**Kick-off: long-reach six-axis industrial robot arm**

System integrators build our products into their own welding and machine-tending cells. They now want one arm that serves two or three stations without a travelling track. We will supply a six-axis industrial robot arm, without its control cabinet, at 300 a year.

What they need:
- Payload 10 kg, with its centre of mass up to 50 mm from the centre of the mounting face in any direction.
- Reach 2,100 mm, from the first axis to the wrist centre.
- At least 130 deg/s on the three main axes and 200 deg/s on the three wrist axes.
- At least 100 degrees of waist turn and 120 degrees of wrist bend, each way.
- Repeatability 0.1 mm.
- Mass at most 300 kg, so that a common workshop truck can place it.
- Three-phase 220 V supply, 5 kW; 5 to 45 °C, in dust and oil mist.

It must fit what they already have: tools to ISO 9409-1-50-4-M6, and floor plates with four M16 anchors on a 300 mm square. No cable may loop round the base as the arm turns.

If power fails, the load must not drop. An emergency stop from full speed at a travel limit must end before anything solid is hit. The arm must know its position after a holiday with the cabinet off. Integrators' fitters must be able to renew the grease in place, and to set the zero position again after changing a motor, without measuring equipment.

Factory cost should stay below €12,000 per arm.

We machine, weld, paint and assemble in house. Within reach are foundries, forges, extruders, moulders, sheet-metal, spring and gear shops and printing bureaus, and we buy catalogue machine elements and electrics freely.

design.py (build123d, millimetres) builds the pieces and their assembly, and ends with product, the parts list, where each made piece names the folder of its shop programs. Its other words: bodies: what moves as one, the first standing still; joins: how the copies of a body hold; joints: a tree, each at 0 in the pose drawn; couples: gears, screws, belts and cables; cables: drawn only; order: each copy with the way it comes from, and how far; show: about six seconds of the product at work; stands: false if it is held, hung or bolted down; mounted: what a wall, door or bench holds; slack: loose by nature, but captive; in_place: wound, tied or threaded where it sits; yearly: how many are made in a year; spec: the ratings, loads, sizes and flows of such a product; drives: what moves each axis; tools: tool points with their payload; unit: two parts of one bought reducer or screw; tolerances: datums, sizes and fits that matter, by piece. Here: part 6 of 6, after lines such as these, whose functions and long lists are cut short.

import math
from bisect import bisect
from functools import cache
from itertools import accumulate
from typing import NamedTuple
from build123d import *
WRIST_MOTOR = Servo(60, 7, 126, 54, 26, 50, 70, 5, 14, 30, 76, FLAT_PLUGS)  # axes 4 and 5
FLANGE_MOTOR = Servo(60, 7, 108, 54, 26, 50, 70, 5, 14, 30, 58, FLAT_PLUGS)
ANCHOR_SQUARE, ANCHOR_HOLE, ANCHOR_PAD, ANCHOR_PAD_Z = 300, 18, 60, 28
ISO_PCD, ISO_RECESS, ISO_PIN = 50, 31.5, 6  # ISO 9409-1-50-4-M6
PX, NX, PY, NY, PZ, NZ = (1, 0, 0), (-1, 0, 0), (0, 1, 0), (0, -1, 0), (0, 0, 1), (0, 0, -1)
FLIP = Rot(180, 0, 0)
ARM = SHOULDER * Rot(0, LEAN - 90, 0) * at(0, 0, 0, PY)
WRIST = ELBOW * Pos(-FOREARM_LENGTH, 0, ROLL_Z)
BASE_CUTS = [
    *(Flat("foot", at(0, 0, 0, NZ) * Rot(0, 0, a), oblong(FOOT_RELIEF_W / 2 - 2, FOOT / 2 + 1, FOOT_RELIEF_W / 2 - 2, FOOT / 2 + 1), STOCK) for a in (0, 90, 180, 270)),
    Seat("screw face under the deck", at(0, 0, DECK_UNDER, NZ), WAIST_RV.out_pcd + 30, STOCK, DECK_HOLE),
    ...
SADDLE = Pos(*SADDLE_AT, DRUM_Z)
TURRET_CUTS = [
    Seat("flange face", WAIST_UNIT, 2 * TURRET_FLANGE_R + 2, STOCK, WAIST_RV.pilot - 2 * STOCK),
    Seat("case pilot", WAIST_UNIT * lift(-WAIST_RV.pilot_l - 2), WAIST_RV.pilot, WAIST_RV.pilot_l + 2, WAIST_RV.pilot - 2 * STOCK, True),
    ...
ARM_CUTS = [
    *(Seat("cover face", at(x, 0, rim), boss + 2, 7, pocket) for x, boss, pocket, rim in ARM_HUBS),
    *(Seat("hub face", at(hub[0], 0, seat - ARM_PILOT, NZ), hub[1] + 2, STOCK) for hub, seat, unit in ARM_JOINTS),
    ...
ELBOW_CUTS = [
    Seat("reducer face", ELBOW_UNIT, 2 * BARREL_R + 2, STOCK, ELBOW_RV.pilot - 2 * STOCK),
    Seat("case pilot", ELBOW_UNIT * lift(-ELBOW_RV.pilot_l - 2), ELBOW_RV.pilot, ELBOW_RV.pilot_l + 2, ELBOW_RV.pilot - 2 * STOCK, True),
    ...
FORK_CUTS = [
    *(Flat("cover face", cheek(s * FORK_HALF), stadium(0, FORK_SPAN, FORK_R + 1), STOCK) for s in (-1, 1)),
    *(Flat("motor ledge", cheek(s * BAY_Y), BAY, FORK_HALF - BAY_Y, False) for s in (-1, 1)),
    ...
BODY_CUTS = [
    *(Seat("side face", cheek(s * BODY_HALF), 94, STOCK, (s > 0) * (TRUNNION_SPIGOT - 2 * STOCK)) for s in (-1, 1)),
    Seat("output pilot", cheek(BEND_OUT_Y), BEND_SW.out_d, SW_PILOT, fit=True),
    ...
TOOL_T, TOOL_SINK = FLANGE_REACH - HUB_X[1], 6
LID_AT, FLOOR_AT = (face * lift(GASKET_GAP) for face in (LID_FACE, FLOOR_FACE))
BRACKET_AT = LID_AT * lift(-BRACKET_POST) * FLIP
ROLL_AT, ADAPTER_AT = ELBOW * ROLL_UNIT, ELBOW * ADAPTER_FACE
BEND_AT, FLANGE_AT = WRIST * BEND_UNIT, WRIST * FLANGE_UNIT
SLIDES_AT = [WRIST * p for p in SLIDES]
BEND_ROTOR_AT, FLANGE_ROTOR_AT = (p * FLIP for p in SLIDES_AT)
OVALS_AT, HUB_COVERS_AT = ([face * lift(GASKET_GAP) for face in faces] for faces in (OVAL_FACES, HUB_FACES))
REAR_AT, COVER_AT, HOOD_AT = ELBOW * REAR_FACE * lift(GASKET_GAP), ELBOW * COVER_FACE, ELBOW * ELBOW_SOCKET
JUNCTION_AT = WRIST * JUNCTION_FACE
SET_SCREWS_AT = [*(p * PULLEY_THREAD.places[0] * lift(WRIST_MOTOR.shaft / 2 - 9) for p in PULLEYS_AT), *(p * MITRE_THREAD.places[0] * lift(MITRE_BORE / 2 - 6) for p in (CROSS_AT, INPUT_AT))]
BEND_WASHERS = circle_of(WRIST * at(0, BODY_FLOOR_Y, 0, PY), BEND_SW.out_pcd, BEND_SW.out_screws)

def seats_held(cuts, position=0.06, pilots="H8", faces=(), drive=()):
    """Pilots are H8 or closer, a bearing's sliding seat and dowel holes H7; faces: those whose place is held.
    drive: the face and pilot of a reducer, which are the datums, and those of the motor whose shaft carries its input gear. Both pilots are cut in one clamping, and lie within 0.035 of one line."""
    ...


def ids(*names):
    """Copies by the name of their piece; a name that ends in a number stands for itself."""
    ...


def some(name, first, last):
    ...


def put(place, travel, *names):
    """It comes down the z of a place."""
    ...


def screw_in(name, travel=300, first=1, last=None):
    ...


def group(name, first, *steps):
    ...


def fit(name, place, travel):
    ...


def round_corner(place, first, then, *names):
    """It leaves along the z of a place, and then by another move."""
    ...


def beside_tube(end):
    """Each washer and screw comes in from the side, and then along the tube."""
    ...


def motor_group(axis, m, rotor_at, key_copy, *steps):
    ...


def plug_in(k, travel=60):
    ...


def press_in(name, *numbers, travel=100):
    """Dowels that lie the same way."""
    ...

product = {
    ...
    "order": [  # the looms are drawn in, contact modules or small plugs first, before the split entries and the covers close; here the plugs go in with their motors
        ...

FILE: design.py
        *(motor_group(axis, m, rotor, f"Wrist key-{k + 2}", put(SLIDES_AT[k], 80, f"Wrist motor plate-{k + 1}"), screw_in(f"{axis} motor screw"), put(SLIDES_AT[k], 80, f"Pulley-{k + 1}"),
                      put(SET_SCREWS_AT[k], 80, f"Set screw, thread lock-{k + 1}"), plug_in(k + 4))
          for k, (axis, m, rotor) in enumerate((("Bend", WRIST_MOTOR, BEND_ROTOR_AT), ("Flange", FLANGE_MOTOR, FLANGE_ROTOR_AT)))),
        group("wrist", ("Wrist fork",),
              fit("wrist body", FLANGE_AT, 250), fit("bend reducer", ARM * FLIP, 120), screw_in("Bend case screw"), put(BEND_WASHERS[0], 300, "Bend output washer"), screw_in("Bend output screw"),
              fit("flange reducer", FLANGE_AT, 200), screw_in("Flange case screw"), fit("trunnion", ARM, 150), screw_in("Trunnion screw"),
              fit("nose", FLANGE_AT, 80), screw_in("Nose ring screw"), fit("output hub", FLANGE_AT, 80), screw_in("Hub screw"), put(FLANGE_AT, 80, "Tool flange"), screw_in("Tool flange screw"),
              fit("junction", JUNCTION_AT, 60), screw_in("Junction screw", 150), press_in("Small dowel", 5, travel=150),
              fit("Bend motor", SLIDES_AT[0], 250), screw_in("Slide screw, thread lock", 80, 1, 4), fit("Flange motor", SLIDES_AT[1], 250), screw_in("Slide screw, thread lock", 80, 5, 8),
              {"put": ids("Bend belt", "Flange belt"), "in_place": "threaded"}, put(WRIST, 40, "Tool port plug"),  # the belts slide on from the side, and are tensioned by the motors' plates before these are screwed tight
              put(JUNCTION_AT, 150, "Junction power plug", "Junction encoder plug"), put(JUNCTION_AT, 40, "Wrist bracket"), screw_in("Bracket screw", 40, 3, 4), put(JUNCTION_AT, 40, "Wrist grommet")),
        put(ROLL_AT, 100, "Forearm tube"), *beside_tube("root"), fit("wrist", ROLL_AT, 200), *beside_tube("tip"),
        group("lid", ("Base lid",), put(BRACKET_AT, 40, "Standoff"), screw_in("Standoff screw"), put(LID_AT, 60, "Power socket", "Signal socket"), screw_in("Socket screw"), put(BRACKET_AT, 40, "Battery board"), screw_in("Board screw"),
              put(BRACKET_AT, 40, *some("Bracket post", 1, 2)), screw_in("Post screw", 300, 1, 2), put(BRACKET_AT, 40, "Harness bracket"), screw_in("Bracket screw", 300, 1, 2), put(BRACKET_AT, 40, "Harness grommet")),
        put(LID_AT, 60, "Lid gasket"), put(LID_AT, 60, "Lid spacer"), fit("lid", LID_AT, 150), screw_in("Lid screw"), put(FLOOR_AT, 60, "Floor gasket"), put(FLOOR_AT, 60, "Floor spacer"), put(FLOOR_AT, 60, "Base floor"), screw_in("Floor screw"),
        round_corner(SADDLE, 35, Vector(PX) * 300, "Harness saddle"), screw_in("Saddle screw", 900), put(ARM, 60, "Shoulder hub gasket", "Elbow hub gasket"), put(ARM, 60, "Hub cover spacer"),
        *(step for k, hub in enumerate(("Shoulder", "Elbow"), 1) for step in (group(f"{hub} cover", (f"{hub} hub cover",), put(ARM, 40, f"{hub} gland", f"{hub} gland swivel"), put(ARM * FLIP, 40, f"Gland nut-{k}")), fit(f"{hub} cover", ARM, 60))),
        screw_in("Hub cover screw", 60), put(HOOD_AT, 200, "Elbow hood"),
        put(REAR_AT, 200, "Rear gasket"), put(REAR_AT, 200, "Rear cover spacer"), put(REAR_AT, 200, "Elbow rear cover"), screw_in("Rear cover screw"), put(COVER_AT, 250, "Elbow motor cover"), screw_in("Motor cover screw"),
        *(step for k, oval in enumerate(OVALS_AT, 1) for step in (put(oval, 250, f"Wrist gasket-{k}"), put(oval, 250, *some("Wrist cover spacer", 6 * k - 5, 6 * k)), put(oval, 250, f"Wrist cover-{k}"), screw_in("Wrist cover screw", 250, 6 * k - 5, 6 * k))),
    ],
    "show": [
        {"move": {"waist": 60, "shoulder": -55, "elbow": 25, "bend": -55}, "seconds": 1.3},
        {"move": {"shoulder": -75, "elbow": 25, "bend": -35, "flange": 90}, "seconds": 0.7},
        {"move": {"waist": 0, "shoulder": -20, "elbow": 30, "roll": 90, "bend": 45, "flange": 0}, "seconds": 1.2},
        {"move": {"waist": -70, "shoulder": -70, "elbow": 25, "roll": 0, "bend": -40, "flange": -180}, "seconds": 1.4},
        {"move": {"waist": 0, "shoulder": 0, "elbow": 0, "bend": 0, "flange": 0}, "seconds": 1.4},
    ],
    "tolerances": {
        "Base": seats_held(BASE_CUTS, faces=("carrier seat",)),
        "Turret": seats_held(TURRET_CUTS, 0.07, faces=("flange face", "pedestal face"), drive=("ring face", "shoulder pilot", "motor face", "motor pilot")),
        "Elbow housing": seats_held(ELBOW_CUTS, faces=("roll face",), drive=("reducer face", "case pilot", "motor face", "motor pilot")),
        "Upper arm": seats_held(ARM_CUTS, 0.12, faces=("carrier seat",)),  # the controller is given each arm's measured length
        "Wrist fork": seats_held(FORK_CUTS, 0.04, "H7"), "Wrist body": seats_held(BODY_CUTS, 0.03, "H7", ("side face", "nose face")),
        "Tool flange": {"general": "ISO 2768-mK", "features": [{"at": [0, 0, TOOL_T - 3], "d": ISO_RECESS, "size": "H7"}, {"at": [ISO_PCD / 2, 0, TOOL_T - 3], "d": ISO_PIN, "size": "H7"}]},
    },
    "stands": False,
    "mounted": ids("Base"),  # by four M16 anchors and two dowels, which belong to the site
    "spec": {"grams": 255000, "volts": 220, "watts": 5000, "celsius": [5, 45], "mates": [["Tool flange-1", f"PCD {ISO_PCD}"], ["Base-1", f"holes {ANCHOR_SQUARE}"]]},  # watts: the supply's load; the motors never give their 9 kW together
}
